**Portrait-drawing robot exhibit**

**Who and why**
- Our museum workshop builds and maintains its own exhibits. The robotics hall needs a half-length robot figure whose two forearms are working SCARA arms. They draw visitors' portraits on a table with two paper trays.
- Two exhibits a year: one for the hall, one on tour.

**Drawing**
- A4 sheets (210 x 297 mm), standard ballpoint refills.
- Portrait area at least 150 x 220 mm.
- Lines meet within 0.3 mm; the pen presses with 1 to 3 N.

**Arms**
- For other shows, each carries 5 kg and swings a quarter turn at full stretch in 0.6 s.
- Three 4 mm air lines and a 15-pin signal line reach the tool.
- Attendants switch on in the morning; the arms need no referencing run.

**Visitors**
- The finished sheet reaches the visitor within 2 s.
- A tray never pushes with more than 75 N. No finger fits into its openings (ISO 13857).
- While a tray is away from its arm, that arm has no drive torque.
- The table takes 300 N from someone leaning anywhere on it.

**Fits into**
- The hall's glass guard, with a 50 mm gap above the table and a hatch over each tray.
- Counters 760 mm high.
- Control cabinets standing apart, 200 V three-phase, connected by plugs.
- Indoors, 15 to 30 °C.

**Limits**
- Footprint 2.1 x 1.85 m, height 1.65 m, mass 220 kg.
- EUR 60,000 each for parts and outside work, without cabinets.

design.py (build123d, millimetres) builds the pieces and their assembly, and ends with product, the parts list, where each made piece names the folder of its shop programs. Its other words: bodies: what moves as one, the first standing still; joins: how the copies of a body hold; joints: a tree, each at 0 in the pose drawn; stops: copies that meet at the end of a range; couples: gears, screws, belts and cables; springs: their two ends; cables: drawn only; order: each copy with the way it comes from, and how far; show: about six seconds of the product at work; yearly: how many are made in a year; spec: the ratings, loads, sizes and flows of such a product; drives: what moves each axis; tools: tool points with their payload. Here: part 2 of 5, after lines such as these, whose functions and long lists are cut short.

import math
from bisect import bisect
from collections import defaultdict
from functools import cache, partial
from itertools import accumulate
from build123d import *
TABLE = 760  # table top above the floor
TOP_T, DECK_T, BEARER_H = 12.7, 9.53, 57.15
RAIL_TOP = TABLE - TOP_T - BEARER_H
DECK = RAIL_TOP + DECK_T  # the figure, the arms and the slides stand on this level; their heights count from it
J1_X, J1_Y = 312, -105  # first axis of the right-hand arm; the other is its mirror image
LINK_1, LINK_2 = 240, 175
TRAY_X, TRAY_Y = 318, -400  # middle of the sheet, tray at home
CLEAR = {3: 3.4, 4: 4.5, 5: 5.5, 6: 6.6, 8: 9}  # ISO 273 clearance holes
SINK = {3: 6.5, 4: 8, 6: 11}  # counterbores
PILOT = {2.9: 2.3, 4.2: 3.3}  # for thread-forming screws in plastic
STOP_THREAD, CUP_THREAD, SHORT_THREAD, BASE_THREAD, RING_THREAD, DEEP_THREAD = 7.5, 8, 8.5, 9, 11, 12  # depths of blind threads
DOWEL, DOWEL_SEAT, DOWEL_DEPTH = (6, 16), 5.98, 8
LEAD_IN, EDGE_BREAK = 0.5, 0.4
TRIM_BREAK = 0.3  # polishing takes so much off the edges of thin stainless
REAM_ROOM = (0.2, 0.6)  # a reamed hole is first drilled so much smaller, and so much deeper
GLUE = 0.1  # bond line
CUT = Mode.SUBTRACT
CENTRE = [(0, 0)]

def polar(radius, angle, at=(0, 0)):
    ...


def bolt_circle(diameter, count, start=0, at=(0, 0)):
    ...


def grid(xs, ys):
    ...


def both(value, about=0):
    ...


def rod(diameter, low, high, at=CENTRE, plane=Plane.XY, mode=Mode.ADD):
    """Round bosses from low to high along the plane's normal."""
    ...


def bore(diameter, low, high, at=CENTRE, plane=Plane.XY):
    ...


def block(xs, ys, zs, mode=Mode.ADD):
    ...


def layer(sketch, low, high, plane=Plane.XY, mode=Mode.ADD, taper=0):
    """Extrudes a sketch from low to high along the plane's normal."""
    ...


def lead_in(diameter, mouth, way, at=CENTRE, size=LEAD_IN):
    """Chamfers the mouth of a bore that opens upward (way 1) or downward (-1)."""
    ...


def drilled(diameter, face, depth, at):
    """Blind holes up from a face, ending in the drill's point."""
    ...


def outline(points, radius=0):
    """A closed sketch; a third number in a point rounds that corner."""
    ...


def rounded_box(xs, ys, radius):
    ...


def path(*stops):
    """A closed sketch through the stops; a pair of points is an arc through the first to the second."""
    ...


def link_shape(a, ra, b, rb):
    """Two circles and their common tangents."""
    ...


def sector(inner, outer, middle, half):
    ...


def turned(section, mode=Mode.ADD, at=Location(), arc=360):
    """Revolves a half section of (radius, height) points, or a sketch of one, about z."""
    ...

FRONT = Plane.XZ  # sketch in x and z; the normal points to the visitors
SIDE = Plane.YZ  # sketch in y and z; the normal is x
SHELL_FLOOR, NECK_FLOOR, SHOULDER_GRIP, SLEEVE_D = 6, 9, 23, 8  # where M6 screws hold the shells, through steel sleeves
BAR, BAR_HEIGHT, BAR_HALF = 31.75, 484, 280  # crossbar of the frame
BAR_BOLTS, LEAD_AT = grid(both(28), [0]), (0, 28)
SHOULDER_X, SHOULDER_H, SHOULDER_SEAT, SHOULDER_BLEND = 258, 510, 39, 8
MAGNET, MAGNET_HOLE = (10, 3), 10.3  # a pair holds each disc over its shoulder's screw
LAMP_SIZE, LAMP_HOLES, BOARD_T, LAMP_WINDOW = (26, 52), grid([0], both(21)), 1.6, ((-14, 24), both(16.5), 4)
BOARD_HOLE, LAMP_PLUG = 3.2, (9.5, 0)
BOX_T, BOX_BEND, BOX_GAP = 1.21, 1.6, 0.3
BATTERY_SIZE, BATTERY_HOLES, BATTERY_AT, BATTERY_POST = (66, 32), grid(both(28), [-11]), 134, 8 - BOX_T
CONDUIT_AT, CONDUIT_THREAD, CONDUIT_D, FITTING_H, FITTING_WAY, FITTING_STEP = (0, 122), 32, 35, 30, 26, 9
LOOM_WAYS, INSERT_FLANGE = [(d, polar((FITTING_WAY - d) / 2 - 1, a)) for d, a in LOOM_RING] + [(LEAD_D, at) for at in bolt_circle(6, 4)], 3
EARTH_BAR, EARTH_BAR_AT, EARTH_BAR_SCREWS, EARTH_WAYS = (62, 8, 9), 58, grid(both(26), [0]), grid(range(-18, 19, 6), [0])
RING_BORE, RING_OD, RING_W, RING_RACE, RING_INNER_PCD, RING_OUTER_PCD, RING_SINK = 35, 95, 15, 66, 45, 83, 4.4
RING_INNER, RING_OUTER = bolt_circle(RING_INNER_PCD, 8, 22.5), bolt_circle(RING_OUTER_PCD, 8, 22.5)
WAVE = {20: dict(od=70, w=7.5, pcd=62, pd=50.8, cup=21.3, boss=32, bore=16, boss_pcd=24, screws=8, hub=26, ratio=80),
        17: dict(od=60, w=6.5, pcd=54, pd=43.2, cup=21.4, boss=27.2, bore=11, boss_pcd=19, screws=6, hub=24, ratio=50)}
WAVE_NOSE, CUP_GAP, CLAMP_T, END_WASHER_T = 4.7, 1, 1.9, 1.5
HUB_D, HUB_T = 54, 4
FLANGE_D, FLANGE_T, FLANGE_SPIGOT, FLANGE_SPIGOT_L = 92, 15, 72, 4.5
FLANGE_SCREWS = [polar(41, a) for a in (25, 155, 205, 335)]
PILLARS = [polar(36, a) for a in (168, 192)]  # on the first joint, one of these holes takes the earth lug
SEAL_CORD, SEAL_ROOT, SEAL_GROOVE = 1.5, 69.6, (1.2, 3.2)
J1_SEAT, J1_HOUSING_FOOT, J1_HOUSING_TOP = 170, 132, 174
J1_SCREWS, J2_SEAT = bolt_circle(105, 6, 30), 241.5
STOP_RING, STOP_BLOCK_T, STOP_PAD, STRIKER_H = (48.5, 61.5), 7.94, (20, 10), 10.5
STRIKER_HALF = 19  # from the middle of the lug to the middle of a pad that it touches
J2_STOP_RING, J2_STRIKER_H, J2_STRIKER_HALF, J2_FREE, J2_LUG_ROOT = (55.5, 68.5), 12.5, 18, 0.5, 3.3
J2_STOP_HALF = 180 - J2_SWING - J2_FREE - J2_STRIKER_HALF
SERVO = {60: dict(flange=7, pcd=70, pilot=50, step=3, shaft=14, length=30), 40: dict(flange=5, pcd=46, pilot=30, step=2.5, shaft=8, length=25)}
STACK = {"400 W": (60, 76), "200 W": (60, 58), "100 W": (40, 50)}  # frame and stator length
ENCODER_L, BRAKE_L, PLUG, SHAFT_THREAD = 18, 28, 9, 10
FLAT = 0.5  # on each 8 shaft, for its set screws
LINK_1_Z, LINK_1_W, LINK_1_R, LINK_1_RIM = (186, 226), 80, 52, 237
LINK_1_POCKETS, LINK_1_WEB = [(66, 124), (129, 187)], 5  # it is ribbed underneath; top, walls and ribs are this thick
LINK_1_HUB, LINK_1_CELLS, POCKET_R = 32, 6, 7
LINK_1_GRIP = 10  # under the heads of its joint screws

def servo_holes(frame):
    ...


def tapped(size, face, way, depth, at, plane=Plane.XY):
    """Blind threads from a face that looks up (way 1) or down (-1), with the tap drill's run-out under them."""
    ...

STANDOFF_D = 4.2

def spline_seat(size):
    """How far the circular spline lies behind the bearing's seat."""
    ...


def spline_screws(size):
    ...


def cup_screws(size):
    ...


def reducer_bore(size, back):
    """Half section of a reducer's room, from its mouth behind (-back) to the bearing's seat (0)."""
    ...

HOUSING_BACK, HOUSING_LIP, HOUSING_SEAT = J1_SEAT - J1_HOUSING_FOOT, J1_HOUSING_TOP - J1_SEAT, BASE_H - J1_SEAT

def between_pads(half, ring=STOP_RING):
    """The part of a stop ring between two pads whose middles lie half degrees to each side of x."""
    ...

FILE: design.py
def make_stop_pad():
    with BuildPart() as pad:
        block(STOP_RING, both(STOP_PAD[0] / 2), (0, STOP_PAD[1]))
    return pad.part


def make_bearing_outer_ring():
    race = RING_RACE / 2 + 0.03
    with BuildPart() as ring:
        turned([(race, 0), (RING_OD / 2 - 0.6, 0), (RING_OD / 2, 0.6), (RING_OD / 2, RING_W - 0.6), (RING_OD / 2 - 0.6, RING_W), (race, RING_W), (race, 11.5), (race + 4, 7.5), (race, 3.5)])
        bore(CLEAR[4], 0, RING_W, RING_OUTER)
        bore(SINK[4], RING_W - RING_SINK, RING_W, RING_OUTER)
    return ring.part


def make_bearing_inner_ring():
    race = RING_RACE / 2
    with BuildPart() as ring:
        turned([(RING_BORE / 2 + 0.6, 0), (race, 0), (race, 3.5), (race + 4, 7.5), (race, 11.5), (race, RING_W), (RING_BORE / 2 + 0.6, RING_W), (RING_BORE / 2, RING_W - 0.6), (RING_BORE / 2, 0.6)])
        bore(4, 0, RING_W, RING_INNER)
    return ring.part


# The reducer's parts are drawn about the bearing's seat, output up; their fine teeth are drawn smooth
def make_circular_spline(size):
    wave, seat = WAVE[size], -spline_seat(size)
    r, back = wave["od"] / 2, seat - wave["w"]
    with BuildPart() as ring:
        turned([(0.501 * wave["pd"], back), (r - 0.6, back), (r, back + 0.6), (r, seat - 0.6), (r - 0.6, seat), (0.501 * wave["pd"], seat)])
        bore(3.5, back, seat, spline_screws(size))
    return ring.part


def cup_floor(size):
    return round(0.084 * WAVE[size]["pd"], 1)


def make_flexspline(size):
    wave, seat, top = WAVE[size], -spline_seat(size), -CUP_GAP
    r, t, boss, hole = 0.4995 * wave["pd"], 0.6, wave["boss"] / 2, wave["bore"] / 2
    with BuildPart() as cup:
        turned([(hole, top), (boss, top), (boss, top - 0.6), (r - 2.4, top - 0.6), (r - 0.3, top - 2.7), (r - 0.3, seat + t), (r, seat), (r, seat - wave["w"]), (r - 0.9, seat - wave["w"]),
                (r - 0.9, top - 3), (r - 2.7, top - 1.2), (boss, top - 1.2), (boss, top - cup_floor(size)), (hole, top - cup_floor(size))])
        bore(3.5, top - 6, top, cup_screws(size))
    return cup.part


def wave_set_screw(size):
    return -spline_seat(size) - WAVE[size]["w"] - WAVE_NOSE / 2


def reducer_back(size):
    """How far the motor flange lies behind the bearing's seat."""
    return HOUSING_BACK if size == 20 else LINK_2_Z[1] - J2_SEAT


def shaft_end(size):
    """The wave generator lies flush with the servo's shaft, under its end screw and washer."""
    return SERVO[60]["length"] - FLANGE_T - reducer_back(size)


def make_wave_generator(size):
    wave, seat = WAVE[size], -spline_seat(size)
    r, back, shaft, hub, end = 0.4995 * wave["pd"] - 0.93, seat - wave["w"], SERVO[60]["shaft"], wave["hub"] / 2, shaft_end(size)
    with BuildPart() as plug:
        turned([(shaft / 2, end), (hub, end), (hub, seat - 1.5), (r - 1.5, seat - 1.5), (r - 1.5, seat), (r, seat), (r, back + 0.5), (hub, back + 0.5), (hub, back - WAVE_NOSE), (shaft / 2, back - WAVE_NOSE)])
        block(both(2.5), (0, shaft / 2 + 2.3), (back - WAVE_NOSE, end), CUT)  # DIN 6885 keyway 5
        bore(3, 0, wave["hub"], [(0, wave_set_screw(size))], SIDE)
    return plug.part


def make_seal(bore_d):
    with BuildPart() as seal:
        Torus((bore_d + SEAL_CORD) / 2, SEAL_CORD / 2)
    return seal.part


def servo_plan(frame):
    half, cut = frame / 2, frame / 2 - (7 if frame == 60 else 5.5)
    return outline([(half, -cut), (half, cut), (cut, half), (-cut, half), (-half, cut), (-half, -cut), (-cut, -half), (cut, -half)])


def make_servo_stator(power):
    frame, length = STACK[power]
    face = SERVO[frame]
    with BuildPart() as stator:
        layer(servo_plan(frame), -length, -face["flange"])
        bore(10, -length, -face["flange"], bolt_circle(face["pcd"], 4, 45))
        layer(rounded_box(both(frame / 2), both(frame / 2), frame / 10 + 1), -face["flange"], 0)
        rod(face["pilot"], 0, face["step"])
        block(both(8), (frame / 2, frame / 2 + PLUG), (-length + 2, -length + 16))  # keyed power plug
        bore(CLEAR[4], -face["flange"], 0, servo_holes(frame))
        bore(face["shaft"] + 0.06, -length, face["step"])
        bore(frame / 2 + 0.6, 7.9 - length, -9.9)
    return stator.part


def make_servo_rotor(power):
    frame, length = STACK[power]
    face = SERVO[frame]
    r, end = face["shaft"] / 2, face["length"]
    with BuildPart() as rotor:
        turned([(0, 0.5 - length), (r, 0.5 - length), (r, 8 - length), (frame / 4, 8 - length), (frame / 4, -10), (r, -10), (r, end - LEAD_IN), (r - LEAD_IN, end), (0, end)])
        if frame == 60:
            block(both(2.5), (0, r + 2), (end - 14, end - 1))  # DIN 6885 key 5 x 5
            bore(5, end - SHAFT_THREAD, end)
        else:
            block((r - FLAT, r), both(r), (face["step"] + 1, end), CUT)
    return rotor.part


def make_servo_tail(frame, length):
    """An encoder or a brake on a servo's tail."""
    with BuildPart() as tail:
        layer(servo_plan(frame), -length, 0)
        bore(10, -length, 0, bolt_circle(SERVO[frame]["pcd"], 4, 45))
        block(both(7), (frame / 2, frame / 2 + PLUG), (3 - length, 13 - length))  # keyed plug
    return tail.part


J1_FACE, J2_FACE, SKIRT_BORE = J1_SEAT + RING_W + HUB_T, J2_SEAT - RING_W - HUB_T, RING_OD + 3


def link_1_pockets():
    side, rib, step = LINK_1_W / 2 - LINK_1_WEB, LINK_1_WEB / 2, 360 / LINK_1_CELLS
    with BuildSketch(mode=Mode.PRIVATE) as cell:
        add(sector(LINK_1_HUB, LINK_1_R - LINK_1_WEB, step / 2, step / 2 - 3.5))
        fillet(cell.vertices(), POCKET_R)
    cells = [cell.sketch.moved(Pos(x, 0) * Rot(0, 0, k * step)) for x in (0, LINK_1) for k in range(LINK_1_CELLS)]
    return [rounded_box(xs, ys, POCKET_R) for xs in LINK_1_POCKETS for ys in ((-side, -rib), (rib, side))] + cells


def link_1_skirt():
    """The skirt round the second joint's bearing, with its stop lug."""
    with BuildSketch(mode=Mode.PRIVATE) as plan:
        Circle(LINK_1_R)
        add(between_pads(J2_STOP_HALF, (SKIRT_BORE / 2, J2_STOP_RING[1] + 1)).moved(Rot(0, 0, 180)))
        fillet(plan.vertices().filter_by(lambda v: v.X < 0 and abs(math.hypot(v.X, v.Y) - LINK_1_R) < 0.01), J2_LUG_ROOT)
    return plan.sketch.moved(Pos(LINK_1, 0))


LINK_1_SQUARE = LINK_1 - 45  # the top edge's chamfer runs out here, short of the skirt


def make_link_1():
    low, top = LINK_1_Z
    end = [(LINK_1, 0)]
    with BuildPart() as link:
        with BuildSketch(Plane.XY.offset(low)) as plan:
            with Locations(*CENTRE, *end):
                Circle(LINK_1_R)
            with Locations((LINK_1 / 2, 0)):
                Rectangle(LINK_1, LINK_1_W)
            fillet(plan.vertices().filter_by(lambda v: abs(abs(v.Y) - LINK_1_W / 2) < 0.01), 30)
        extrude(amount=top - low)
        chamfer(link.faces().filter_by(Axis.Z).edges(), EDGE_BREAK)
        layer(split(plan.sketch_local, Plane.YZ.offset(LINK_1_SQUARE), mode=Mode.PRIVATE), top - 1, top)
        layer(link_1_skirt(), top, LINK_1_RIM)
        bore(SKIRT_BORE, top - 1, LINK_1_RIM, end)
        bore(HUB_D, J2_FACE, top, end)
        bore(HUB_D, low, J1_FACE)
        bore(CLEAR[4], low, top, RING_INNER + [(LINK_1 + x, y) for x, y in RING_INNER])
        bore(SINK[4], J1_FACE + LINK_1_GRIP, top, RING_INNER)
        bore(SINK[4], low, J2_FACE - LINK_1_GRIP, [(LINK_1 + x, y) for x, y in RING_INNER])
        for pocket in link_1_pockets():
            layer(pocket, low, top - LINK_1_WEB, mode=CUT)
        layer(between_pads(STRIKER_HALF), low - STRIKER_H, low)
    return link.part


# ---------------------------------------------------------------- Arm: second link and quill
LINK_2_Z, LINK_2_REAR, LINK_2_NOSE, LINK_2_SWEEP, LINK_2_EDGE = (240, 278), 60, 53, 450, 2
QUILL = (LINK_2, 0)
COVER_TOP, COVER_INSET, COVER_WALL, COVER_DRAFT, COVER_EDGE = 418, 3.5, 2.5, 3, 8
COVER_SLOPE = [(124, COVER_TOP), (142, 404), (170, 354), (206, 328), (240, 303)]
CHIMNEY_TOP, CHIMNEY_D, CHIMNEY_FOOT, CHIMNEY_BAND, CHIMNEY_BLEND = 438, 43, (318, 57), 10, 5
COVER_SCREWS, FLUTE_R, FLUTE_FLOOR = grid([133], both(53.5)), 5.5, 5
REAR_SCREWS, REAR_FLUTE_R = [polar(52.6, a) for a in both(125)], 3.8
# The port panel lies on the cover. Two pillars take the conduit's pull; unscrewed, the panel goes edgewise through the window, and the cover slides up the conduit
PILLAR_L, PILLAR_WAY = COVER_TOP - LINK_2_Z[1] - FLANGE_T, 9
PANEL_T, COVER_ROOF = 3.04, 3.15
PANEL_TOP = COVER_TOP + PANEL_T
PANEL_PLAN, PANEL_WINDOW = ([(rear, -half, r), (front, -half, 6), (front, half, 6), (rear, half, r)] for rear, front, half, r in ((-41, 108, 38, 37), (-28, 99, 30, 26)))
PANEL_SCREWS, PANEL_BOSS = grid((12, 102), both(34)), (7.6, 9)  # across, deep
LAMP_AT, LAMP_D, RELEASE_AT, USER_AT = (42, 0), 16, (88, -19), (47, 22)
PANEL_AIR = [(68, -14), (88, 0), (73, 14)]
USER_HOLE, USER_SCREWS, USER_FLANGE = (both(9.3), both(5.4)), grid(both(12.5), [0]), 1  # DE-15 socket, IEC 60807
NOSE_CAP = (45, 12, 23.5, 34)  # radius and depth of its two steps
NOSE_SCREWS = bolt_circle(73, 2, 0, QUILL)
QUILL_D, QUILL_BORE, QUILL_Z, QUILL_LEAD = 16, 11, (126, 450), 16
STOP_COLLAR_D, STOP_COLLAR_H, LOWER_COLLAR, BUMPER_T = 31, 12, 140, 3
HOLDER_D, HOLDER_Z, HOLDER_TURN = 25, (86, LOWER_COLLAR), {"left": 45, "right": 135}  # its screws bear between the quill's grooves, and face the visitors
FLOOR, POST_H, PLATE_T, NUT_PLATE_T, EARTH_AT = 248, 16, 4.76, 7.94, (42, 50)
PLATE_Z = LINK_2_Z[1] + POST_H
NUT_BODY, NUT_FLANGE, NUT_FLANGE_T, NUT_D = 48, 64, 6, 36
NUT_SCREWS, PULLEY_SCREWS = bolt_circle(56, 6, 30), bolt_circle(27, 4, 45)
SPLINE_NUT_Z, SCREW_NUT_Z = (210, 260), (293, 340)
NUT_POSTS = [polar(38.5, a, QUILL) for a in (55, 100, -100, -55)]
# Spigots on the posts hold the screw nut in line with the spline nut: all four in the link, a diagonal pair in the nut plate
NUT_POST_D, POST_SEAT, POST_FREE_SEAT, POST_SPIGOT, POST_SEAT_DEPTH, POST_BORE = 10, 6, 6.2, 3, 3.5, 4.2
POST_END = [(POST_SEAT / 2 - 0.31, -POST_SPIGOT), (POST_SEAT / 2 - 0.01, 0.3 - POST_SPIGOT), (POST_SEAT / 2 - 0.01, 0), (NUT_POST_D / 2, 0)]
LOWER_BELTS, UPPER_BELTS = 265.5, 287
# At the drives' peaks the belts pull 58, 131 and 55 N; 9 wide they bear 81, and 15 wide 135
BELTS = {"Lift belt": (3, 106, 48, 32, 9), "Spin belt": (3, 94, 64, 16, 15), "Spin motor belt": (3, 61, 40, 16, 9)}  # pitch, teeth, driven and driving pulley, width
BELT_FORM = (0.38, 1.15, 0.8)  # HTD 3M: pitch line above the land, tooth depth, back
LIFT_WAY, SPIN_WAY = 166.5, 200
LIFT_POSTS, SPIN_POSTS = [(53, 8), (62, 50), (98, 49)], [(40, -52), (79, -5), (117, -48)]
IDLER_D, IDLER_H, IDLER_FLANGE, IDLER_FLANGE_T = 22, 28, 38, 4
IDLER_SCREWS = bolt_circle(30, 3, 60)
IDLER_BEARING = (8, 16, 5)  # 688
IDLER_Z = PLATE_Z + PLATE_T
BUSH_D, BUSH_L, PLUNGER_D, PLUNGER_HEAD, PEN_FLOAT, REFILL = 16, 8, 13.5, 2, 8, (2.4, 67)
TAIL_D, TAIL_FLANGE, TAIL_SPIGOT = 8, 3, 8  # the plunger's tail runs in a second bush, which reaches into the quill: the two guide it over 48
UPPER_COLLAR = QUILL_Z[1] - STOP_COLLAR_H  # between the bumpers of its two collars the quill has 150 of stroke


def pitch_radius(pitch, teeth):
    return pitch * teeth / (2 * math.pi)


@cache
def belt_span(name):
    """Distance between the pulleys, and the runs' angle to it."""
    pitch, teeth, big, small, _ = BELTS[name]
    r1, r2, span = pitch_radius(pitch, big), pitch_radius(pitch, small), pitch * teeth / 3
    for _ in range(30):
        a = math.asin((r1 - r2) / span)
        span = (pitch * teeth - r1 * (math.pi + 2 * a) - r2 * (math.pi - 2 * a)) / (2 * math.cos(a))
    return span, a


LIFT_MOTOR = polar(belt_span("Lift belt")[0], LIFT_WAY, QUILL)
IDLER = polar(belt_span("Spin belt")[0], SPIN_WAY, QUILL)
SPIN_MOTOR = polar(belt_span("Spin motor belt")[0], 180, IDLER)


def shifted(points, by):
    return [(x + by[0], y + by[1]) for x, y in points]


def link_2_plan(inset):
    """A round rear and a round nose, joined by two long arcs."""
    d1, d2 = LINK_2_SWEEP - LINK_2_REAR, LINK_2_SWEEP - LINK_2_NOSE
    x = (d1**2 - d2**2 + LINK_2**2) / (2 * LINK_2)
    y = math.sqrt(d1**2 - x**2)
    rear = polar(LINK_2_REAR - inset, math.degrees(math.atan2(y, -x)))
    nose = polar(LINK_2_NOSE - inset, math.degrees(math.atan2(y, LINK_2 - x)), QUILL)
    waist = LINK_2_SWEEP - inset - y
    return path(rear, ((inset - LINK_2_REAR, 0), (rear[0], -rear[1])), ((x, -waist), (nose[0], -nose[1])), ((LINK_2 + LINK_2_NOSE - inset, 0), nose), ((x, waist), rear))


PINION_ROOM, NUT_SEAT = (22, 8), NUT_BODY + 0.03
# Ahead of the reducer the link is an open tub: only its wall, a middle rib and the bosses of the posts stand on the floor
LINK_2_TUB = [[(48.5, -13), (48.5, -58.5), (112, -58), (112, -13)], [(47, 16), (112, 16), (112, 42), (33, 42)], [(86, -38), (160, -38), (160, 42), (86, 42)],
              [(69, 24), (91, 24), (91, 59), (69, 59)], [(105, 24), (126, 24), (126, 57), (105, 58)], [(140, -54), (161, -51), (161, 51), (140, 54)]]
LINK_2_THREADS = FLANGE_SCREWS + NUT_POSTS + LIFT_POSTS + SPIN_POSTS + COVER_SCREWS + [EARTH_AT]


def belt_rooms():
    return [link_shape(QUILL, 33, far, 14) for far in (IDLER, LIFT_MOTOR)]


def link_2_pockets():
    return [outline(corners, POCKET_R) for corners in LINK_2_TUB]


def make_link_2():
    low, top = LINK_2_Z
    down = Location((0, 0, J2_SEAT), (180, 0, 0))
    with BuildPart() as link:
        layer(link_2_plan(0), low, top)
        chamfer(link.edges().group_by(Axis.Z)[-1], LINK_2_EDGE)
        room = reducer_bore(17, top - J2_SEAT)
        turned([(0, J2_SEAT - top), *room, (room[-1][0], J2_SEAT - low), (0, J2_SEAT - low)], CUT, down)
        for pocket in belt_rooms() + link_2_pockets():
            layer(pocket, FLOOR, top, mode=CUT)
        bore(PINION_ROOM[0], top - PINION_ROOM[1], top, [SPIN_MOTOR])
        bore(NUT_SEAT, low, FLOOR, [QUILL])
        bore(4, low, FLOOR, shifted(NUT_SCREWS, QUILL))
        tapped(4, J2_SEAT, -1, RING_THREAD, RING_OUTER)
        tapped(3, J2_SEAT + spline_seat(17), 1, CUP_THREAD, spline_screws(17))
        tapped(4, top, 1, DEEP_THREAD, LINK_2_THREADS)
        tapped(3, top, 1, SHORT_THREAD, REAR_SCREWS)
        bore(POST_SEAT, top - POST_SEAT_DEPTH, top, NUT_POSTS)
        bore(POST_SEAT - REAM_ROOM[0], top - POST_SEAT_DEPTH - REAM_ROOM[1], top, NUT_POSTS)
        tapped(4, low, -1, RING_THREAD, NOSE_SCREWS)
        layer(between_pads(J2_STRIKER_HALF, J2_STOP_RING), low - J2_STRIKER_H, low)
    return link.part


def cover_form(depth, roof):
    """The cover's outside (depth 0) or its room."""
    low = LINK_2_Z[1]
    with BuildSketch(mode=Mode.PRIVATE) as side:
        with BuildLine():
            slope = Spline(*[(x - depth * u, z - roof * w) for (x, z), (u, w) in zip(COVER_SLOPE, ((0, 1), (0.85, 0.5), (0.8, 0.6), (0.5, 0.85), (0.6, 0.8)))], tangents=((1, 0), (0.8, -0.6)))
            Polyline(slope @ 1, ((slope @ 1).X, low - 5), (-80, low - 5), (-80, COVER_TOP - roof), slope @ 0)
        make_face()
    with BuildPart(mode=Mode.PRIVATE) as form:
        layer(link_2_plan(COVER_INSET + depth), low, COVER_TOP + 5, taper=COVER_DRAFT)
        layer(side.sketch, -80, 80, FRONT, Mode.INTERSECT)
        fillet([e for e in form.edges() if min(v.Z for v in e.vertices()) > low + 10 and abs((e @ 0).X - (e @ 1).X) + abs((e @ 0.5).X - (e @ 0).X) > 1], COVER_EDGE - depth)
    return form.part


def chimney(wall, top):
    (foot, foot_d), r = CHIMNEY_FOOT, CHIMNEY_D / 2
    return [(0, foot - 6 * bool(wall)), (foot_d / 2 - wall, foot - 6 * bool(wall)), *([] if wall else [(r + 1, top - CHIMNEY_BAND), (r, top - CHIMNEY_BAND)]), (r - wall, top), (0, top)]


def make_arm_cover():
    low = LINK_2_Z[1]
    flutes = [((x, y), (x, 1.4 * y), FLUTE_R) for x, y in COVER_SCREWS] + [((x, y), (1.4 * x, 1.4 * y), REAR_FLUTE_R) for x, y in REAR_SCREWS]
    with BuildPart() as room:
        add(cover_form(COVER_WALL, COVER_ROOF))
        turned(chimney(COVER_WALL, CHIMNEY_TOP), at=Location((*QUILL, 0), (0, 0, 180)))
        fillet(room.edges(Select.NEW), 0.8)
        for a, b, r in flutes:
            layer(link_shape(a, r + COVER_WALL, b, r + COVER_WALL + 6), low, COVER_TOP, mode=CUT)
        for x, y in PANEL_SCREWS:
            layer(link_shape((x, y), PANEL_BOSS[0] / 2, (x, 1.5 * y), PANEL_BOSS[0] / 2), COVER_TOP - PANEL_BOSS[1], COVER_TOP, mode=CUT)
    with BuildPart() as cover:
        add(cover_form(0, 0))
        turned(chimney(0, CHIMNEY_TOP), at=Location((*QUILL, 0), (0, 0, 180)))
        fillet(cover.edges(Select.NEW), CHIMNEY_BLEND)
        for a, b, r in flutes:
            layer(link_shape(a, r, b, r + 6), low + FLUTE_FLOOR, COVER_TOP, mode=CUT)
        add(room.part, mode=CUT)
        layer(outline(PANEL_WINDOW), COVER_TOP - COVER_ROOF - 1, COVER_TOP, mode=CUT)
        bore(PILLAR_WAY, COVER_TOP - COVER_ROOF - 1, COVER_TOP, PILLARS)
        bore(CLEAR[4], low, low + FLUTE_FLOOR, COVER_SCREWS)
        bore(CLEAR[3], low, low + FLUTE_FLOOR, REAR_SCREWS)
        bore(PILOT[2.9], COVER_TOP - PANEL_BOSS[1], COVER_TOP, PANEL_SCREWS)
    return cover.part


PANEL_THREADS = shifted(USER_SCREWS, USER_AT)


def make_port_panel():
    with BuildPart() as panel:
        layer(outline(PANEL_PLAN), -PANEL_T, 0)
        for diameter, at in ((CONDUIT_THREAD + 0.4, CENTRE), (LAMP_D + 0.3, [LAMP_AT]), (12.3, [RELEASE_AT]), (10.4, PANEL_AIR), (CLEAR[4], PILLARS), (CLEAR[3], PANEL_SCREWS), (3, PANEL_THREADS)):
            bore(diameter, -PANEL_T, 0, at)
        layer(rounded_box(*USER_HOLE, 2).moved(Pos(*USER_AT)), -PANEL_T, 0, mode=CUT)
    return panel.part


def make_nose_cap():
    r, step, r2, depth = NOSE_CAP
    with BuildPart() as cap:
        turned([(r, 0), (r, 3 - step), (r - 3, -step), (r2 + 4, -step), (r2, -step - 4), (r2 - 1, 1 - depth), (r2 - 2, -depth), (STOP_COLLAR_D / 2 + 1, -depth), (STOP_COLLAR_D / 2 + 1, 2.5 - depth),
                (r2 - 3.5, 2.5 - depth), (r2 - 3, 3 - step), (r2 + 2, 3 - step), (r2 + 2, 0)])
        screws = shifted(NOSE_SCREWS, (-LINK_2, 0))
        bore(CLEAR[4], -step, 0, screws)
        bore(SINK[4], -step, -step + 4, screws)
    return cap.part


def plate_slots(posts, way, low, high):
    for at in posts:
        layer(link_shape(polar(1, way, at), 2.5, polar(-1, way, at), 2.5), low, high, mode=CUT)


def make_lift_plate():
    with BuildPart() as plate:
        layer(outline([(45.5, 1.5), (101, 1.5), (106.5, 56), (55, 57), (45.5, 30)], 4), 0, PLATE_T)
        bore(SERVO[40]["pilot"] + 0.3, 0, PLATE_T, [LIFT_MOTOR])
        bore(4, 0, PLATE_T, shifted(servo_holes(40), LIFT_MOTOR))
        plate_slots(LIFT_POSTS, LIFT_WAY, 0, PLATE_T)
    return plate.part


def make_spin_plate():
    with BuildPart() as plate:
        layer(outline([(32, -56.2), (50, -57.8), (56, -54), (121, -54), (125, -45), (125, -15), (118, -5), (86, 0), (70, 0), (62, -4), (32, -4)], 3), 0, PLATE_T)
        bore(SERVO[40]["pilot"] + 0.3, 0, PLATE_T, [SPIN_MOTOR])
        bore(4, 0, PLATE_T, shifted(servo_holes(40), SPIN_MOTOR))
        bore(13, 0, PLATE_T, [IDLER])
        bore(3, 0, PLATE_T, shifted(IDLER_SCREWS, IDLER))
        plate_slots(SPIN_POSTS, SPIN_WAY, 0, PLATE_T)
    return plate.part


def make_nut_plate():
    posts = shifted(NUT_POSTS, (-LINK_2, 0))
    with BuildPart() as plate:
        rod(72, 0, NUT_PLATE_T)
        for at in posts:
            layer(link_shape((0, 0), 30, at, 6), 0, NUT_PLATE_T)
        bore(NUT_SEAT, 0, NUT_PLATE_T)
        lead_in(NUT_SEAT, NUT_PLATE_T, 1)
        bore(4, 0, NUT_PLATE_T, NUT_SCREWS)
        bore(CLEAR[4], 0, NUT_PLATE_T, posts)
        bore(POST_SEAT, 0, POST_SEAT_DEPTH, posts[::2])
        bore(POST_SEAT - REAM_ROOM[0], 0, POST_SEAT_DEPTH + REAM_ROOM[1], posts[::2])
        bore(POST_FREE_SEAT, 0, POST_SEAT_DEPTH, posts[1::2])
    return plate.part


def make_nut_post():
    with BuildPart() as post:
        turned([(POST_BORE / 2, -POST_SPIGOT), *POST_END, *((r, POST_H - z) for r, z in POST_END[::-1]), (POST_BORE / 2, POST_H + POST_SPIGOT)])
    return post.part


# Only the inner rings are pressed, against a spacer that is a little longer than the housing's land; the outer rings slide into G7 seats
IDLER_SEAT, IDLER_FLOAT, IDLER_SPACER = IDLER_BEARING[1] / 2 + 0.01, 0.1, (8.1, 10.4, IDLER_H - 2 * IDLER_BEARING[2])
IDLER_LAND = (IDLER_BEARING[2] + IDLER_FLOAT, IDLER_H - IDLER_BEARING[2])
IDLER_OUT = [(IDLER_FLANGE / 2, 0), (IDLER_FLANGE / 2, IDLER_FLANGE_T), (IDLER_D / 2, IDLER_FLANGE_T), (IDLER_D / 2, IDLER_H - LEAD_IN), (IDLER_D / 2 - LEAD_IN, IDLER_H)]
IDLER_IN = [(IDLER_SEAT + 0.3, 0), (IDLER_SEAT, 0.3), (IDLER_SEAT, IDLER_LAND[0]), (7, IDLER_LAND[0]), (7, IDLER_LAND[1]), (IDLER_SEAT, IDLER_LAND[1]), (IDLER_SEAT, IDLER_H - 0.3), (IDLER_SEAT + 0.3, IDLER_H)]
IDLER_FOOT, IDLER_FLAT_END = LOWER_BELTS - 15.5 - IDLER_Z, -14
IDLER_SHAFT = [(3.5, IDLER_FOOT), (3.99, IDLER_FOOT + LEAD_IN), (3.99, -1), (4.004, -0.9), (4.004, IDLER_H), (5.2, IDLER_H), (5.2, IDLER_H + 2)]


def make_idler_housing():
    with BuildPart() as housing:
        turned(IDLER_OUT + IDLER_IN[::-1])
        bore(4, 0, IDLER_FLANGE_T, IDLER_SCREWS)  # wide, so that it shifts to tension the motor's belt
    return housing.part


def make_idler_shaft():
    with BuildPart() as shaft:
        turned([(0, IDLER_FOOT), *IDLER_SHAFT, (0, IDLER_H + 2)])
        block((IDLER_BEARING[0] / 2 - FLAT, 6), both(6), (IDLER_FOOT, IDLER_FLAT_END), CUT)
    return shaft.part


def make_ring(bore_d, outside, length):
    """A plain ring: a spacer, a washer, a bearing ring or a fitted spring."""
    with BuildPart() as ring:
        rod(outside, 0, length)
        bore(bore_d, 0, length)
    return ring.part


def belt_point(name, s, h):
    """The point s along the belt, clockwise from the top of the driven pulley, and h outside the pitch line."""
    pitch, _, big, small, _ = BELTS[name]
    (span, a), r1, r2 = belt_span(name), pitch_radius(pitch, big), pitch_radius(pitch, small)
    run, wrap = span * math.cos(a), r2 * (math.pi - 2 * a)
    if s < run:
        return (r1 + h) * math.sin(a) + s * math.cos(a), (r1 + h) * math.cos(a) - s * math.sin(a)
    if s < run + wrap:
        return polar(r2 + h, 90 - math.degrees(a + (s - run) / r2), (span, 0))
    s -= run + wrap
    if s < run:
        return span + (r2 + h) * math.sin(a) - s * math.cos(a), -(r2 + h) * math.cos(a) - s * math.sin(a)
    return polar(r1 + h, math.degrees(a - (s - run) / r1) - 90)


def belt_phases(name):
    """Where a groove of the driven and of the driving pulley lies, from the line between them."""
    pitch, _, big, small, _ = BELTS[name]
    span, a = belt_span(name)
    return 90 - math.degrees(a + pitch / 2 / pitch_radius(pitch, big)), 90 - math.degrees(a + (pitch / 2 - span * math.cos(a)) / pitch_radius(pitch, small))


def make_belt(name):
    pitch, teeth, big, small, width = BELTS[name]
    land, depth, back = BELT_FORM
    tooth = [(-0.28 * pitch, -land), (-0.15 * pitch, -land - depth), (0.15 * pitch, -land - depth), (0.28 * pitch, -land)]
    with BuildPart() as belt:
        layer(link_shape((0, 0), pitch_radius(pitch, big) + back, (belt_span(name)[0], 0), pitch_radius(pitch, small) + back), -width / 2, width / 2)
        layer(outline([belt_point(name, (k + 0.5) * pitch + u, h) for k in range(teeth) for u, h in tooth]), -width, width, mode=CUT)
    return belt.part


PULLEY_FACE, PULLEY_FLANGE, PULLEY_HUB = {9: 10, 15: 16}, 0.8, 6.5  # face by the belt's width
NUT_PULLEY_WEB, PULLEY_SINK, PULLEY_PILOT = 8.5, 6, NUT_D + 0.04


def pulley_name(belt, driving):
    return f"Pulley {BELTS[belt][2 + driving]}x{BELTS[belt][4]}"


def pulley_set_screw(width):
    return -PULLEY_FACE[width] / 2 - PULLEY_FLANGE - PULLEY_HUB / 2


def pulley_teeth(pitch, teeth):
    land, depth, _ = BELT_FORM
    r = pitch_radius(pitch, teeth)
    groove = [(-0.31, land), (-0.18, land + depth + 0.05), (0.18, land + depth + 0.05), (0.31, land)]
    return outline([polar(r - h, 360 * (k + u) / teeth) for k in range(teeth) for u, h in groove])

def make_pulley(pitch, teeth, width, clock=0):
    """Flanged, for an 8 shaft; the hub and its set screw lie below, and a groove lies at the angle clock from that screw."""
    half = PULLEY_FACE[width] / 2
    with BuildPart() as pulley:
        layer(pulley_teeth(pitch, teeth).moved(Rot(0, 0, clock)), -half, half)
        rod(2 * pitch_radius(pitch, teeth) + 3, half, half + PULLEY_FLANGE)
        rod(2 * pitch_radius(pitch, teeth) + 3, -half - PULLEY_FLANGE, -half)
        rod(16, -half - PULLEY_FLANGE - PULLEY_HUB, -half - PULLEY_FLANGE)
        bore(8, -20, 20)
        bore(3, 0, 9, [(0, pulley_set_screw(width))], SIDE)
    return pulley.part


NUT_FACES = {"Spin belt": SPLINE_NUT_Z[1] - LOWER_BELTS, "Lift belt": UPPER_BELTS - SCREW_NUT_Z[0]}  # from the middle of the belt


def make_nut_pulley(belt):
    """Screwed to the face of a rotary nut; the wide one reaches over the nut's end."""
    pitch, _, teeth, _, width = BELTS[belt]
    face = NUT_FACES[belt]
    half = max(PULLEY_FACE[width] / 2, -face)
    with BuildPart() as pulley:
        layer(pulley_teeth(pitch, teeth), -half, half)
        bore(QUILL_D + 2, -half, half)
        bore(PULLEY_PILOT, -2 * half, face)
        bore(CLEAR[3], -half, half, PULLEY_SCREWS)
        bore(PULLEY_SINK, face + NUT_PULLEY_WEB, half, PULLEY_SCREWS)
    return pulley.part


def make_nut_ring(low, high):
    """The flanged outer ring of a rotary nut's support bearing; the flange bears on z = 0."""
    r, race = NUT_BODY / 2, NUT_D / 2 + 0.03
    with BuildPart() as ring:
        turned([(race, low), (r - LEAD_IN, low), (r, low + LEAD_IN), (r, 0), (NUT_FLANGE / 2, 0), (NUT_FLANGE / 2, NUT_FLANGE_T), (r, NUT_FLANGE_T), (r, high), (race, high), (race, 4), (race + 2, 2), (race, 0)]
               if high > NUT_FLANGE_T else [(race, low), (r - LEAD_IN, low), (r, low + LEAD_IN), (r, 0), (NUT_FLANGE / 2, 0), (NUT_FLANGE / 2, high), (race, high), (race, 4), (race + 2, 2), (race, 0)])
        bore(CLEAR[4], 0, NUT_FLANGE_T, NUT_SCREWS)
    return ring.part


QUILL_GROOVES = bolt_circle(QUILL_D + 0.8, 4)


def make_rotary_nut(low, high, splined):
    with BuildPart() as nut:
        turned([(QUILL_D / 2 + 0.03, low), (NUT_D / 2, low), (NUT_D / 2, 0), (NUT_D / 2 + 2, 2), (NUT_D / 2, 4), (NUT_D / 2, high), (QUILL_D / 2 + 0.03, high)])
        if splined:
            rod(2.74, low + 4, high - 4, QUILL_GROOVES)  # its rows of balls
        bore(3, *((high - 10, high) if splined else (low, low + 10)), PULLEY_SCREWS)
    return nut.part


def make_quill():
    length, r = QUILL_Z[1] - QUILL_Z[0], QUILL_D / 2
    with BuildPart() as quill:  # the screw groove is left plain
        turned([(QUILL_BORE / 2, 0), (r - LEAD_IN, 0), (r, LEAD_IN), (r, length - LEAD_IN), (r - LEAD_IN, length), (QUILL_BORE / 2, length)])
        bore(2.8, 0, length, QUILL_GROOVES)
    return quill.part


COLLAR_BORE, CLAMP_AT, CLAMP_SLIT, CLAMP_SEAT = QUILL_D + 0.02, 11.6, 1.2, 4


def make_stop_collar():
    with BuildPart() as collar:
        rod(STOP_COLLAR_D, 0, STOP_COLLAR_H)
        bore(COLLAR_BORE, 0, STOP_COLLAR_H)
        screw = [(CLAMP_AT, STOP_COLLAR_H / 2)]
        bore(3, -STOP_COLLAR_D, 0, screw, FRONT)
        bore(CLEAR[3], 0, STOP_COLLAR_D, screw, FRONT)
        block((CLAMP_AT - 3.2, STOP_COLLAR_D), (-STOP_COLLAR_D, -CLAMP_SEAT), (0, STOP_COLLAR_H), CUT)
        block((0, STOP_COLLAR_D), both(CLAMP_SLIT / 2), (0, STOP_COLLAR_H), CUT)
    return collar.part


HOLDER_L = HOLDER_Z[1] - HOLDER_Z[0]
HOLDER_SCREW = HOLDER_L - 7
HOLDER_OUT = [(HOLDER_D / 2 - 2, 0), (HOLDER_D / 2, 2), (HOLDER_D / 2, HOLDER_L - LEAD_IN), (HOLDER_D / 2 - LEAD_IN, HOLDER_L)]
HOLDER_IN = [(BUSH_D / 2 + 0.32, 0), (BUSH_D / 2 + 0.02, 0.3), (BUSH_D / 2 + 0.02, HOLDER_L - LEAD_IN), (BUSH_D / 2 + 0.52, HOLDER_L)]
BUSH_OUT = [(BUSH_D / 2, 0), (BUSH_D / 2, BUSH_L - 0.3), (BUSH_D / 2 - 0.3, BUSH_L)]
BUSH_IN = [(PLUNGER_D / 2 + 0.02, 0), (PLUNGER_D / 2 + 0.02, BUSH_L)]
TAIL_SEAT = QUILL_Z[0] - HOLDER_Z[0] - TAIL_FLANGE
TAIL_L = TAIL_FLANGE + TAIL_SPIGOT
TAIL_OUT = [(BUSH_D / 2 + 0.01, 0), (BUSH_D / 2 + 0.01, TAIL_FLANGE), (QUILL_BORE / 2 - 0.2, TAIL_FLANGE), (QUILL_BORE / 2 - 0.2, TAIL_L - 0.3), (QUILL_BORE / 2 - 0.5, TAIL_L)]
TAIL_IN = [(TAIL_D / 2, 0), (TAIL_D / 2, TAIL_L)]
PLUNGER_TOP = TAIL_SEAT + TAIL_L
PLUNGER_OUT = [(PLUNGER_D / 2 - 1, -PEN_FLOAT), (PLUNGER_D / 2, 1 - PEN_FLOAT), (PLUNGER_D / 2, BUSH_L), (7.8, BUSH_L), (7.8, BUSH_L + PLUNGER_HEAD), (5.6, BUSH_L + PLUNGER_HEAD), (5.6, TAIL_SEAT - PEN_FLOAT),
               (TAIL_D / 2 - 0.025, TAIL_SEAT - PEN_FLOAT), (TAIL_D / 2 - 0.025, PLUNGER_TOP - LEAD_IN), (TAIL_D / 2 - LEAD_IN, PLUNGER_TOP)]
PEN_SPRING = dict(wire=0.8, outer=13.4, active_coils=14, free_length=34, fitted_length=TAIL_SEAT - BUSH_L - PLUNGER_HEAD)
REFILL_SCREW, REFILL_HOLE, PLUNGER_ROOM = -3.5, 2.5, (5, 12)


def make_pen_holder():
    with BuildPart() as holder:
        turned(HOLDER_OUT + HOLDER_IN[::-1])
        bore(3, 0, HOLDER_D, [(0, HOLDER_SCREW)], SIDE)
        bore(3, 0, HOLDER_D, [(0, HOLDER_SCREW)], FRONT)
    return holder.part


def make_pen_bush():
    with BuildPart() as bush:
        turned(BUSH_OUT + BUSH_IN[::-1])
    return bush.part


def make_tail_bush():
    with BuildPart() as bush:
        turned(TAIL_OUT + TAIL_IN[::-1])
    return bush.part


def make_pen_plunger():
    with BuildPart() as plunger:
        turned([(0, PLUNGER_OUT[0][1]), *PLUNGER_OUT, (0, PLUNGER_TOP)])
        bore(REFILL_HOLE, PLUNGER_OUT[0][1], PLUNGER_TOP)
        bore(*PLUNGER_ROOM, PLUNGER_TOP)
        bore(3, -PLUNGER_D, PLUNGER_D, [(0, REFILL_SCREW)], SIDE)
    return plunger.part


def make_refill():
    with BuildPart() as refill:
        turned([(0, 0), (0.5, 0), (REFILL[0] / 2, 4), (REFILL[0] / 2, REFILL[1]), (0, REFILL[1])])
    return refill.part


# ---------------------------------------------------------------- Bought fittings and fasteners
def make_panel_part(head, thread, length, way=0):
    """A fitting whose threaded barrel goes down through a panel at z = 0; head is its outline above, from the panel up."""
    with BuildPart() as part:
        turned([(way / 2, -length), (thread / 2, -length), (thread / 2, 0), *head, (way / 2, head[-1][1])])
    return part.part


def make_conduit_fitting():
    with BuildPart() as fitting:
        add(make_panel_part([(23, 0), (23, 4), (20, 5), (20, 6), (25, 7), (25, FITTING_H - 5), (21, FITTING_H)], CONDUIT_THREAD, 11, FITTING_WAY))
        bore(CONDUIT_D + 1, FITTING_STEP, FITTING_H)
        bore(3, 9, FITTING_H - 6, bolt_circle(51, 12))  # grip flutes
    return fitting.part


def make_loom_clamp():
    """Its flange lies between the fitting's step and the conduit's end."""
    with BuildPart() as insert:
        rod(CONDUIT_D, 0, INSERT_FLANGE)
        rod(FITTING_WAY + 0.1, -10, 0)
        for d, at in LOOM_WAYS:
            bore(d, -10, INSERT_FLANGE, [at])
    return insert.part


def make_hexagon(thread, flats, length):
    with BuildPart() as nut:
        with BuildSketch():
            RegularPolygon(flats / 2, 6, major_radius=False)
            Circle(thread / 2, mode=CUT)
        extrude(amount=length)
    return nut.part


PILLAR_STUD, PILLAR_THREAD = 8, 10


def make_pillar(length):
    with BuildPart() as pillar:
        with BuildSketch():
            RegularPolygon(3.5, 6, major_radius=False)
        extrude(amount=length)
        rod(4, -PILLAR_STUD, 0)
        bore(4, length - PILLAR_THREAD, length)
    return pillar.part


def make_earth_bar():
    length, width, height = EARTH_BAR
    with BuildPart() as bar:
        block(both(length / 2), both(width / 2), (0, height))
        bore(4, 0, height, EARTH_BAR_SCREWS)
        bore(3.2, 2, height, EARTH_WAYS)
    return bar.part


def make_user_socket():
    with BuildPart() as socket:
        layer(rounded_box(both(15.4), both(6.2), 1), 0, USER_FLANGE)
        layer(outline([(-8.2, 3.9), (-7, -3.9), (7, -3.9), (8.2, 3.9)], 2), USER_FLANGE, USER_FLANGE + 6)
        layer(rounded_box(both(9), both(5), 2), -9, 0)
        bore(3.2, 0, USER_FLANGE, USER_SCREWS)
    return socket.part


LUG_T, LUG_END, TOOTHED_T = 1.6, (14, 0, 2.1), 0.5


def make_toothed_washer():
    with BuildPart() as washer:
        add(make_ring(4.3, 8, TOOTHED_T))
        bore(1, 0, TOOTHED_T, bolt_circle(7.6, 11))
    return washer.part


def make_earth_lug():
    with BuildPart() as lug:
        layer(link_shape((0, 0), 4, (7, 0), 2.1), 0, LUG_T)
        rod(4.2, 7, LUG_END[0], [(0, LUG_END[2] + 0.01)], SIDE)
        bore(4.3, 0, LUG_T)
    return lug.part


def make_magnet():
    with BuildPart() as magnet:
        rod(MAGNET[0], 0, MAGNET[1])
    return magnet.part


def make_standoff():
    with BuildPart() as standoff:
        rod(STANDOFF_D, 0, BOX_T + BATTERY_POST)
        bore(3, 0, BOX_T + BATTERY_POST)
    return standoff.part


def make_board(size, holes, pegs=()):
    with BuildPart() as board:
        layer(rounded_box(both(size[0] / 2), both(size[1] / 2), 0), 0, BOARD_T)
        bore(BOARD_HOLE, 0, BOARD_T, holes)
        if pegs:
            bore(2.64, 0, BOARD_T, pegs)
    return board.part


HEADS = {"ISO4762": {3: (5.5, 3), 4: (7, 4), 5: (8.5, 5), 6: (10, 6), 8: (13, 8)}, "ISO7380": {3: (5.7, 1.65), 4: (7.6, 2.2), 5: (9.5, 2.75)}, "ISO10642": {3: (6.72, 1.86)}, "TAPPING": {2.9: (5.5, 2.4), 4.2: (8, 3.5)}}
KEYS = {"ISO4762": {3: 2.5, 4: 3, 5: 4, 6: 5, 8: 6}, "ISO7380": {3: 2, 4: 2.5, 5: 3}, "ISO10642": {3: 2}, "ISO4026": {3: 1.5}}


def make_screw(standard, d, length):
    r, tip = d / 2, min(0.12 * d, 0.6)
    across, high = HEADS.get(standard, {}).get(d, (d, 0))
    head = {"ISO4762": [(r, 0), (across / 2, 0), (across / 2, 0.9 * high), (0.45 * across, high)],
            "ISO7380": [(r, 0), (across / 2, 0), (across / 2, 0.15 * high), (0.4 * across, 0.62 * high), (0.25 * across, high)],
            "TAPPING": [(r, 0), (across / 2, 0), (across / 2, 0.58 * high), (0.33 * across, high)],
            "ISO10642": [(r, -high), (across / 2, 0)], "ISO4026": [(r, 0)]}[standard]
    top = head[-1][1]
    point = [(0.1 * d, -length), (r, 0.8 * d - length)] if standard == "TAPPING" else [(r - tip, -length), (r, tip - length)]
    with BuildPart() as screw:
        turned([(0, -length), *point, *head, (0, top)])
        if standard == "TAPPING":
            block(both(0.25 * across), both(0.35), (top / 2, top), CUT)
            block(both(0.35), both(0.25 * across), (top / 2, top), CUT)
        else:
            with BuildSketch(Plane.XY.offset(top)):
                RegularPolygon(KEYS[standard][d] / 2, 6, major_radius=False)
            extrude(amount=-0.55 * max(high, 2), mode=CUT)
    return screw.part


def make_shoulder_screw(d, length, thread):
    r, high = SHOULDER_HEAD[0] / 2, SHOULDER_HEAD[1]
    with BuildPart() as screw:  # the shoulder is f9
        turned([(0, -length - thread), (1.2, -length - thread), (1.5, 0.3 - length - thread), (1.5, -length), (d / 2 - 0.015, -length), (d / 2 - 0.015, 0), (r, 0), (r, high - 0.3), (r - 0.3, high), (0, high)])
        with BuildSketch(Plane.XY.offset(high)):
            RegularPolygon(1, 6, major_radius=False)
        extrude(amount=-2, mode=CUT)
    return screw.part


def channel(ends, depth, closed=True):
    """Section of a sheet that is folded up at both ends, or at the first only."""
    (a, b), t, r = ends, BOX_T, BOX_BEND
    far = [(b, 0, r + t), (b, depth), (b - t, depth), (b - t, t, r)] if closed else [(b, 0), (b, t)]
    return outline([(a + t, t, r), (a + t, depth), (a, depth), (a, 0, r + t), *far])


def pan_floor(xs, ys, closed=True):
    edge = BOX_BEND + BOX_T
    return (xs[0] + edge, xs[1] - edge), (ys[0] + edge, ys[1] - edge * closed)


def pan(xs, ys, depth, closed=True):
    """A folded pan with four walls, or without the last one in y."""
    across, along = pan_floor(xs, ys, closed)
    layer(channel(xs, depth), -along[1], -along[0], FRONT)
    layer(channel(ys, depth, closed), *across, SIDE)


def make_dowel(d, length):
    with BuildPart() as dowel:
        turned([(0, 0), (0.4 * d, 0), (d / 2, 0.1 * d), (d / 2, length - 0.1 * d), (0.4 * d, length), (0, length)])
    return dowel.part


# ---------------------------------------------------------------- Table and stand
TOP_H = TABLE - DECK
TOP_HALF, TOP_FRONT, TOP_BACK, TOP_JOINT = 950, (-1020, -800), (640, 420), -50
OPENING_HALF, OPENING_FRONT, OPENING_BACK, OPENING_CORNER, RIM_W, TRIM_T = 432, (-210, -138), (95, 62), 30, 56, 1.21
TRIM_TAPE_T, TRIM_TAPE_INSET = 0.5, 1  # rim and track frames are stuck down with foam tape, which lets the acrylic grow under them
WELLS, WELL_D, WELL_WALL, WELL_L, WELL_FLANGE = grid(both(660), [212]), 127, 1.5, 70, 165
BUTTONS, PILOT_LAMPS = grid(both(100), [-788]), grid(both(205), [-768])
STOP_BUTTONS = [(0, -875), (-55, 280)]  # between the trays' outer ends, and for the staff behind the figure
TABLE_CAPS, TABLE_CAP_D = [(-680, 340), (335, 495)], 20
# Each half of the top is screwed on from below, through wide holes that let the acrylic grow, and lifts off with its trim
# A screw clamps only its steel sleeve against the insert's flange; a rubber washer round the sleeve's end holds the top down on the tube
INSERT, INSERT_HEAD, INSERT_DEPTH, TOP_SCREW_WAY = (4, 5, 8), (8, 0.8), 9, 12
TOP_SLEEVE, TOP_CUSHION, TOP_WASHER = (4.3, SLEEVE_D, 52), (SLEEVE_D, 20, 2.4), (4.3, 20, 1.2)
# Two dowels on the middle line locate the front half on the stand: at the tracks it floats 0.25, and grows 0.35 in 15 K
TOP_DOWELS, TOP_DOWEL_WAY = grid([0], (-670, -290)), DOWEL[0] + 0.4
BUTTON_HOLE, PILOT_LAMP_HOLE = 22.3, 16.3
BUTTON_SEAT, BUTTON_SEAT_T = 48, 4.76  # the top is too thick for the stop buttons' threads: they sit in thinner discs, cemented in flush
TRACK_HALF, TRACK_Y, TRACK_EDGE, TRACK_END, TRACK_START = 69, (-754, -230), 16, (-780, -740), -254
# Its holes for the slides and the top are drilled after welding, through templates that locate on the deck's dowel holes
TUBE, THIN_WALL, TUBE_WALL, RAIL_WALL, TUBE_R = 38.1, 1.9, 3, 5, 4
LEG_X, LEG_Y, LEG_FOOT, CAP_T, FOOT_STUD = 560, (-700, 380), 32, 7.94, (21, 61)
SIDE_RAIL_H = TUBE + BEARER_H
TUBE_PLUG = (3, 12)  # head and shank of the ribbed plugs over the open ends of the stand's tubes
SLIDE_RAILS, DECK_RAILS, REAR_RAIL = (-670, -290), (-170, 40), 380
# Edge rails at front and back, and a wing rail on four outriggers at each side, carry the top to within 130 of its edge
EDGE_TUBE, EDGE_RAILS, WING_X, OUTRIGGERS, WELD_LAND = (25.4, 50.8, 1.5), (-912, 535), 865, (-760, TOP_JOINT - 40, TOP_JOINT + 40, 380), 4
EDGE_SCREW_X, WING_SCREW_X = 480, 820
TOP_SCREWS = grid(both(EDGE_SCREW_X), EDGE_RAILS) + grid(both(WING_SCREW_X), OUTRIGGERS)
BEARER_L = 420
BEARERS = [*grid(both(160), [sum(SLIDE_RAILS) / 2]), (0, EDGE_RAILS[1] - EDGE_TUBE[0] / 2 - BEARER_L / 2)]
CENTRE_BEARER_END = (sum(SLIDE_RAILS) + BEARER_L) / 2
CENTRE_BEARER_HOLES = [(x, CENTRE_BEARER_END - y) for x, y in TOP_DOWELS]
DECK_X, DECK_Y, DECK_R = both(420), (-205, 75), 20
POST, POST_FOOT, POST_FOOT_T, POST_BOLTS, POST_CAP = 38.1, (both(62), both(48)), 6.35, grid(both(46), both(34)), (both(40), both(19))
LEAD_WAY, GLAND_D = 14, 16
GROMMET, GROMMET_LIP = (20, 15, 25), 0.1  # hole, bore and flange; it is pushed in from outside, and its lip, a tenth wider, springs out behind the wall
LOOMS, CLIP_D, CLIP_AXIS, CLIP_SCREW, CLIP_T = (-TRAY_X - 100, 0, TRAY_X - 100), 16, 10.3, 15.5, 1.6  # three looms hang in P-clips under the rails
SOCKET_PLATE, SOCKET_PLATE_T, SOCKET_ROW = (both(135), (-90, 0)), 3.04, -48
# Seen from behind: place, socket and its thread, gland and its thread. 200 V has sockets of its own, and no plug fits another's socket
STAND_PORTS = {"right power": (-97, "Tray power socket right", 25, "Cable gland", 16), "right signal": (-56, "Tray signal socket right", 16, "Cable gland", 16), "table": (0, "Stand socket", 20, "Large gland", 25),
               "left signal": (56, "Tray signal socket left", 16, "Cable gland", 16), "left power": (97, "Tray power socket left", 25, "Cable gland", 16)}
# A steel box on four posts closes in their wiring side, and its glands grip every cable
SOCKET_BOX, BOX_POST_L, BOX_POSTS, STAND_EARTHS = (both(130), both(38, SOCKET_ROW)), 50, grid(both(116), both(25, SOCKET_ROW)), grid(both(40), [SOCKET_ROW + 25])
SOCKET_BOX_DEPTH = BOX_POST_L + BOX_T - BOX_GAP
ARM_FEET = [(side * J1_X, J1_Y) for side in (-1, 1)]


def curved_box(half, front, back, corner):
    with BuildSketch(mode=Mode.PRIVATE) as shape:
        add(path((-half, front[1]), ((0, front[0]), (half, front[1])), (half, back[1]), ((0, back[0]), (-half, back[1]))))
        fillet(shape.vertices(), corner)
    return shape.sketch


def opening():
    return curved_box(OPENING_HALF, OPENING_FRONT, OPENING_BACK, OPENING_CORNER)


def on_half(points, part):
    return [(x, y) for x, y in points if (y < TOP_JOINT) == (part == "front")]


def keep_half(part):
    block(both(1100), (TOP_JOINT, 1100 if part == "front" else -1100), both(TOP_T), CUT)


def make_table(part):
    with BuildPart() as top:
        layer(curved_box(TOP_HALF, TOP_FRONT, TOP_BACK, 300), -TOP_T, 0)
        keep_half(part)
        layer(opening(), -TOP_T, 0, mode=CUT)
        bore(BUTTON_SEAT + 2 * GLUE, -TOP_T, 0, on_half(STOP_BUTTONS, part))
        drilled(INSERT[1], -TOP_T, INSERT_DEPTH, on_half(TOP_SCREWS, part))
        if part == "front":
            for x in both(TRAY_X):
                layer(rounded_box(both(TRACK_HALF, x), TRACK_Y, 2), -TOP_T, 0, mode=CUT)  # flush with the trim, which stops short of the slots' rear ends
            bore(BUTTON_HOLE, -TOP_T, 0, BUTTONS)
            bore(PILOT_LAMP_HOLE, -TOP_T, 0, PILOT_LAMPS)
            drilled(FRAME_SWITCH[0] + GLUE, -TOP_T, INSERT_DEPTH, FRAME_SWITCHES)
            drilled(DOWEL[0] + GLUE, -TOP_T, INSERT_DEPTH, TOP_DOWELS)
        else:
            bore(WELL_D + 0.4, -TOP_T, 0, WELLS)
            bore(TABLE_CAP_D + 2 * GLUE, -TOP_T, 0, TABLE_CAPS)
    return top.part


def make_rim(part):
    with BuildPart() as rim:
        layer(offset(opening(), RIM_W, mode=Mode.PRIVATE), 0, TRIM_T)
        layer(opening(), 0, TRIM_T, mode=CUT)
        chamfer(rim.edges().group_by(Axis.Z)[-1], TRIM_BREAK)
        keep_half(part)  # it parts where the top does
    return rim.part


def make_track_frame():
    out, start = TRACK_HALF + TRACK_EDGE, TRACK_START
    with BuildPart() as frame:
        layer(outline([(-out, start), (-out, TRACK_END[0], 8), (out, TRACK_END[0], 8), (out, start), (TRACK_HALF, start), (TRACK_HALF, TRACK_END[1]), (-TRACK_HALF, TRACK_END[1]), (-TRACK_HALF, start)], 1), 0, TRIM_T)
        chamfer(frame.edges().group_by(Axis.Z)[-1], TRIM_BREAK)
    return frame.part


def make_rim_tape(part):
    with BuildPart() as tape:
        layer(offset(opening(), RIM_W - TRIM_TAPE_INSET, mode=Mode.PRIVATE), 0, TRIM_TAPE_T)
        layer(offset(opening(), TRIM_TAPE_INSET, mode=Mode.PRIVATE), 0, TRIM_TAPE_T, mode=CUT)
        for x in both(TRAY_X):
            block(both(TRACK_HALF + TRIM_TAPE_INSET, x), TRACK_Y, (0, TRIM_TAPE_T), CUT)
        keep_half(part)
    return tape.part


def make_track_tape():
    with BuildPart() as tape:
        layer(offset(rounded_box(both(TRACK_HALF + TRACK_EDGE), (TRACK_END[0], TRACK_START), 8), -TRIM_TAPE_INSET, mode=Mode.PRIVATE), 0, TRIM_TAPE_T)
        block(both(TRACK_HALF + TRIM_TAPE_INSET), TRACK_Y, (0, TRIM_TAPE_T), CUT)
    return tape.part


def tube_corner(wall):
    return max(TUBE_R, wall + 1)


def make_tube(width, height, wall, length):
    """Along z, about its middle line."""
    with BuildPart() as tube:
        layer(rounded_box(both(width / 2), both(height / 2), tube_corner(wall)), 0, length)
        layer(rounded_box(both(width / 2 - wall), both(height / 2 - wall), tube_corner(wall) - wall), 0, length, mode=CUT)
    return tube.part


LEG_L = RAIL_TOP - TUBE - LEG_FOOT - CAP_T
SIDE_RAIL_L, CROSS_RAIL_L = EDGE_RAILS[1] - EDGE_RAILS[0] + EDGE_TUBE[0] + 2 * WELD_LAND, 2 * LEG_X - TUBE
WING_RAIL_L, OUTRIGGER_L = OUTRIGGERS[-1] - OUTRIGGERS[0] + EDGE_TUBE[0] + 2 * WELD_LAND, WING_X - LEG_X - (EDGE_TUBE[0] + TUBE) / 2
EDGE_RAIL_HOLES, OUTRIGGER_HOLES = grid([0], both(EDGE_SCREW_X, CROSS_RAIL_L / 2)), [(0, WING_SCREW_X - LEG_X - TUBE / 2)]
POST_L = BAR_HEIGHT - BAR / 2 - POST_FOOT_T - CAP_T
POST_WAY_OUT = POST_L - 50
CLIP_HOLES = [(0, CROSS_RAIL_L / 2 + x + CLIP_SCREW) for x in LOOMS]
BAR_NECK_HOLES, BAR_SHOULDER_HOLES, BAR_THREAD = [(0, BAR_HALF + x) for x, _ in BAR_BOLTS], grid([0], both(SHOULDER_X, BAR_HALF)), 14


def make_rail(under_slides):
    with BuildPart() as rail:
        add(make_tube(TUBE, TUBE, RAIL_WALL, CROSS_RAIL_L))
        bore(5, 0, TUBE, CLIP_HOLES, FRONT)
        if under_slides:
            bore(BED_BOLT_WAY, -TUBE, TUBE, SLIDE_RAIL_HOLES, FRONT)
    return rail.part


def make_centre_bearer():
    with BuildPart() as bearer:
        add(make_tube(TUBE, BEARER_H, THIN_WALL, BEARER_L))
        bore(TOP_DOWEL_WAY, -BEARER_H, 0, CENTRE_BEARER_HOLES, FRONT)
    return bearer.part


def make_edge_tube(length, holes):
    with BuildPart() as tube:
        add(make_tube(*EDGE_TUBE, length))
        bore(TOP_SCREW_WAY, -TUBE, TUBE, holes, FRONT)
    return tube.part


def make_tube_plug(width, height, wall):
    with BuildPart() as plug:
        layer(rounded_box(both(width / 2), both(height / 2), tube_corner(wall)), 0, TUBE_PLUG[0])
        fillet(plug.edges().group_by(Axis.Z)[-1], 1.5)
        layer(rounded_box(both(width / 2 - wall), both(height / 2 - wall), tube_corner(wall) - wall), -TUBE_PLUG[1], 0)
        block(both(width / 2 - 2 * wall), both(height / 2 - 2 * wall), (-TUBE_PLUG[1], 0), CUT)
    return plug.part


def make_crossbar():
    with BuildPart() as bar:
        block(both(BAR / 2), both(BAR / 2), (0, 2 * BAR_HALF))
        bore(CLEAR[6], -BAR, BAR, BAR_NECK_HOLES, SIDE)
        tapped(6, BAR / 2, 1, BAR_THREAD, BAR_SHOULDER_HOLES, FRONT)
    return bar.part


def make_leg_cap():
    with BuildPart() as cap:
        layer(rounded_box(both(22), both(22), 4), 0, CAP_T)
        bore(8, 0, CAP_T)
    return cap.part


def make_levelling_foot():
    low, top = FOOT_STUD
    with BuildPart() as foot:
        turned([(0, 0), (20, 0), (20, 3.6), (8, low - 6), (5.5, low - 5), (5.5, low), (4, low), (4, top), (0, top)])
    return foot.part
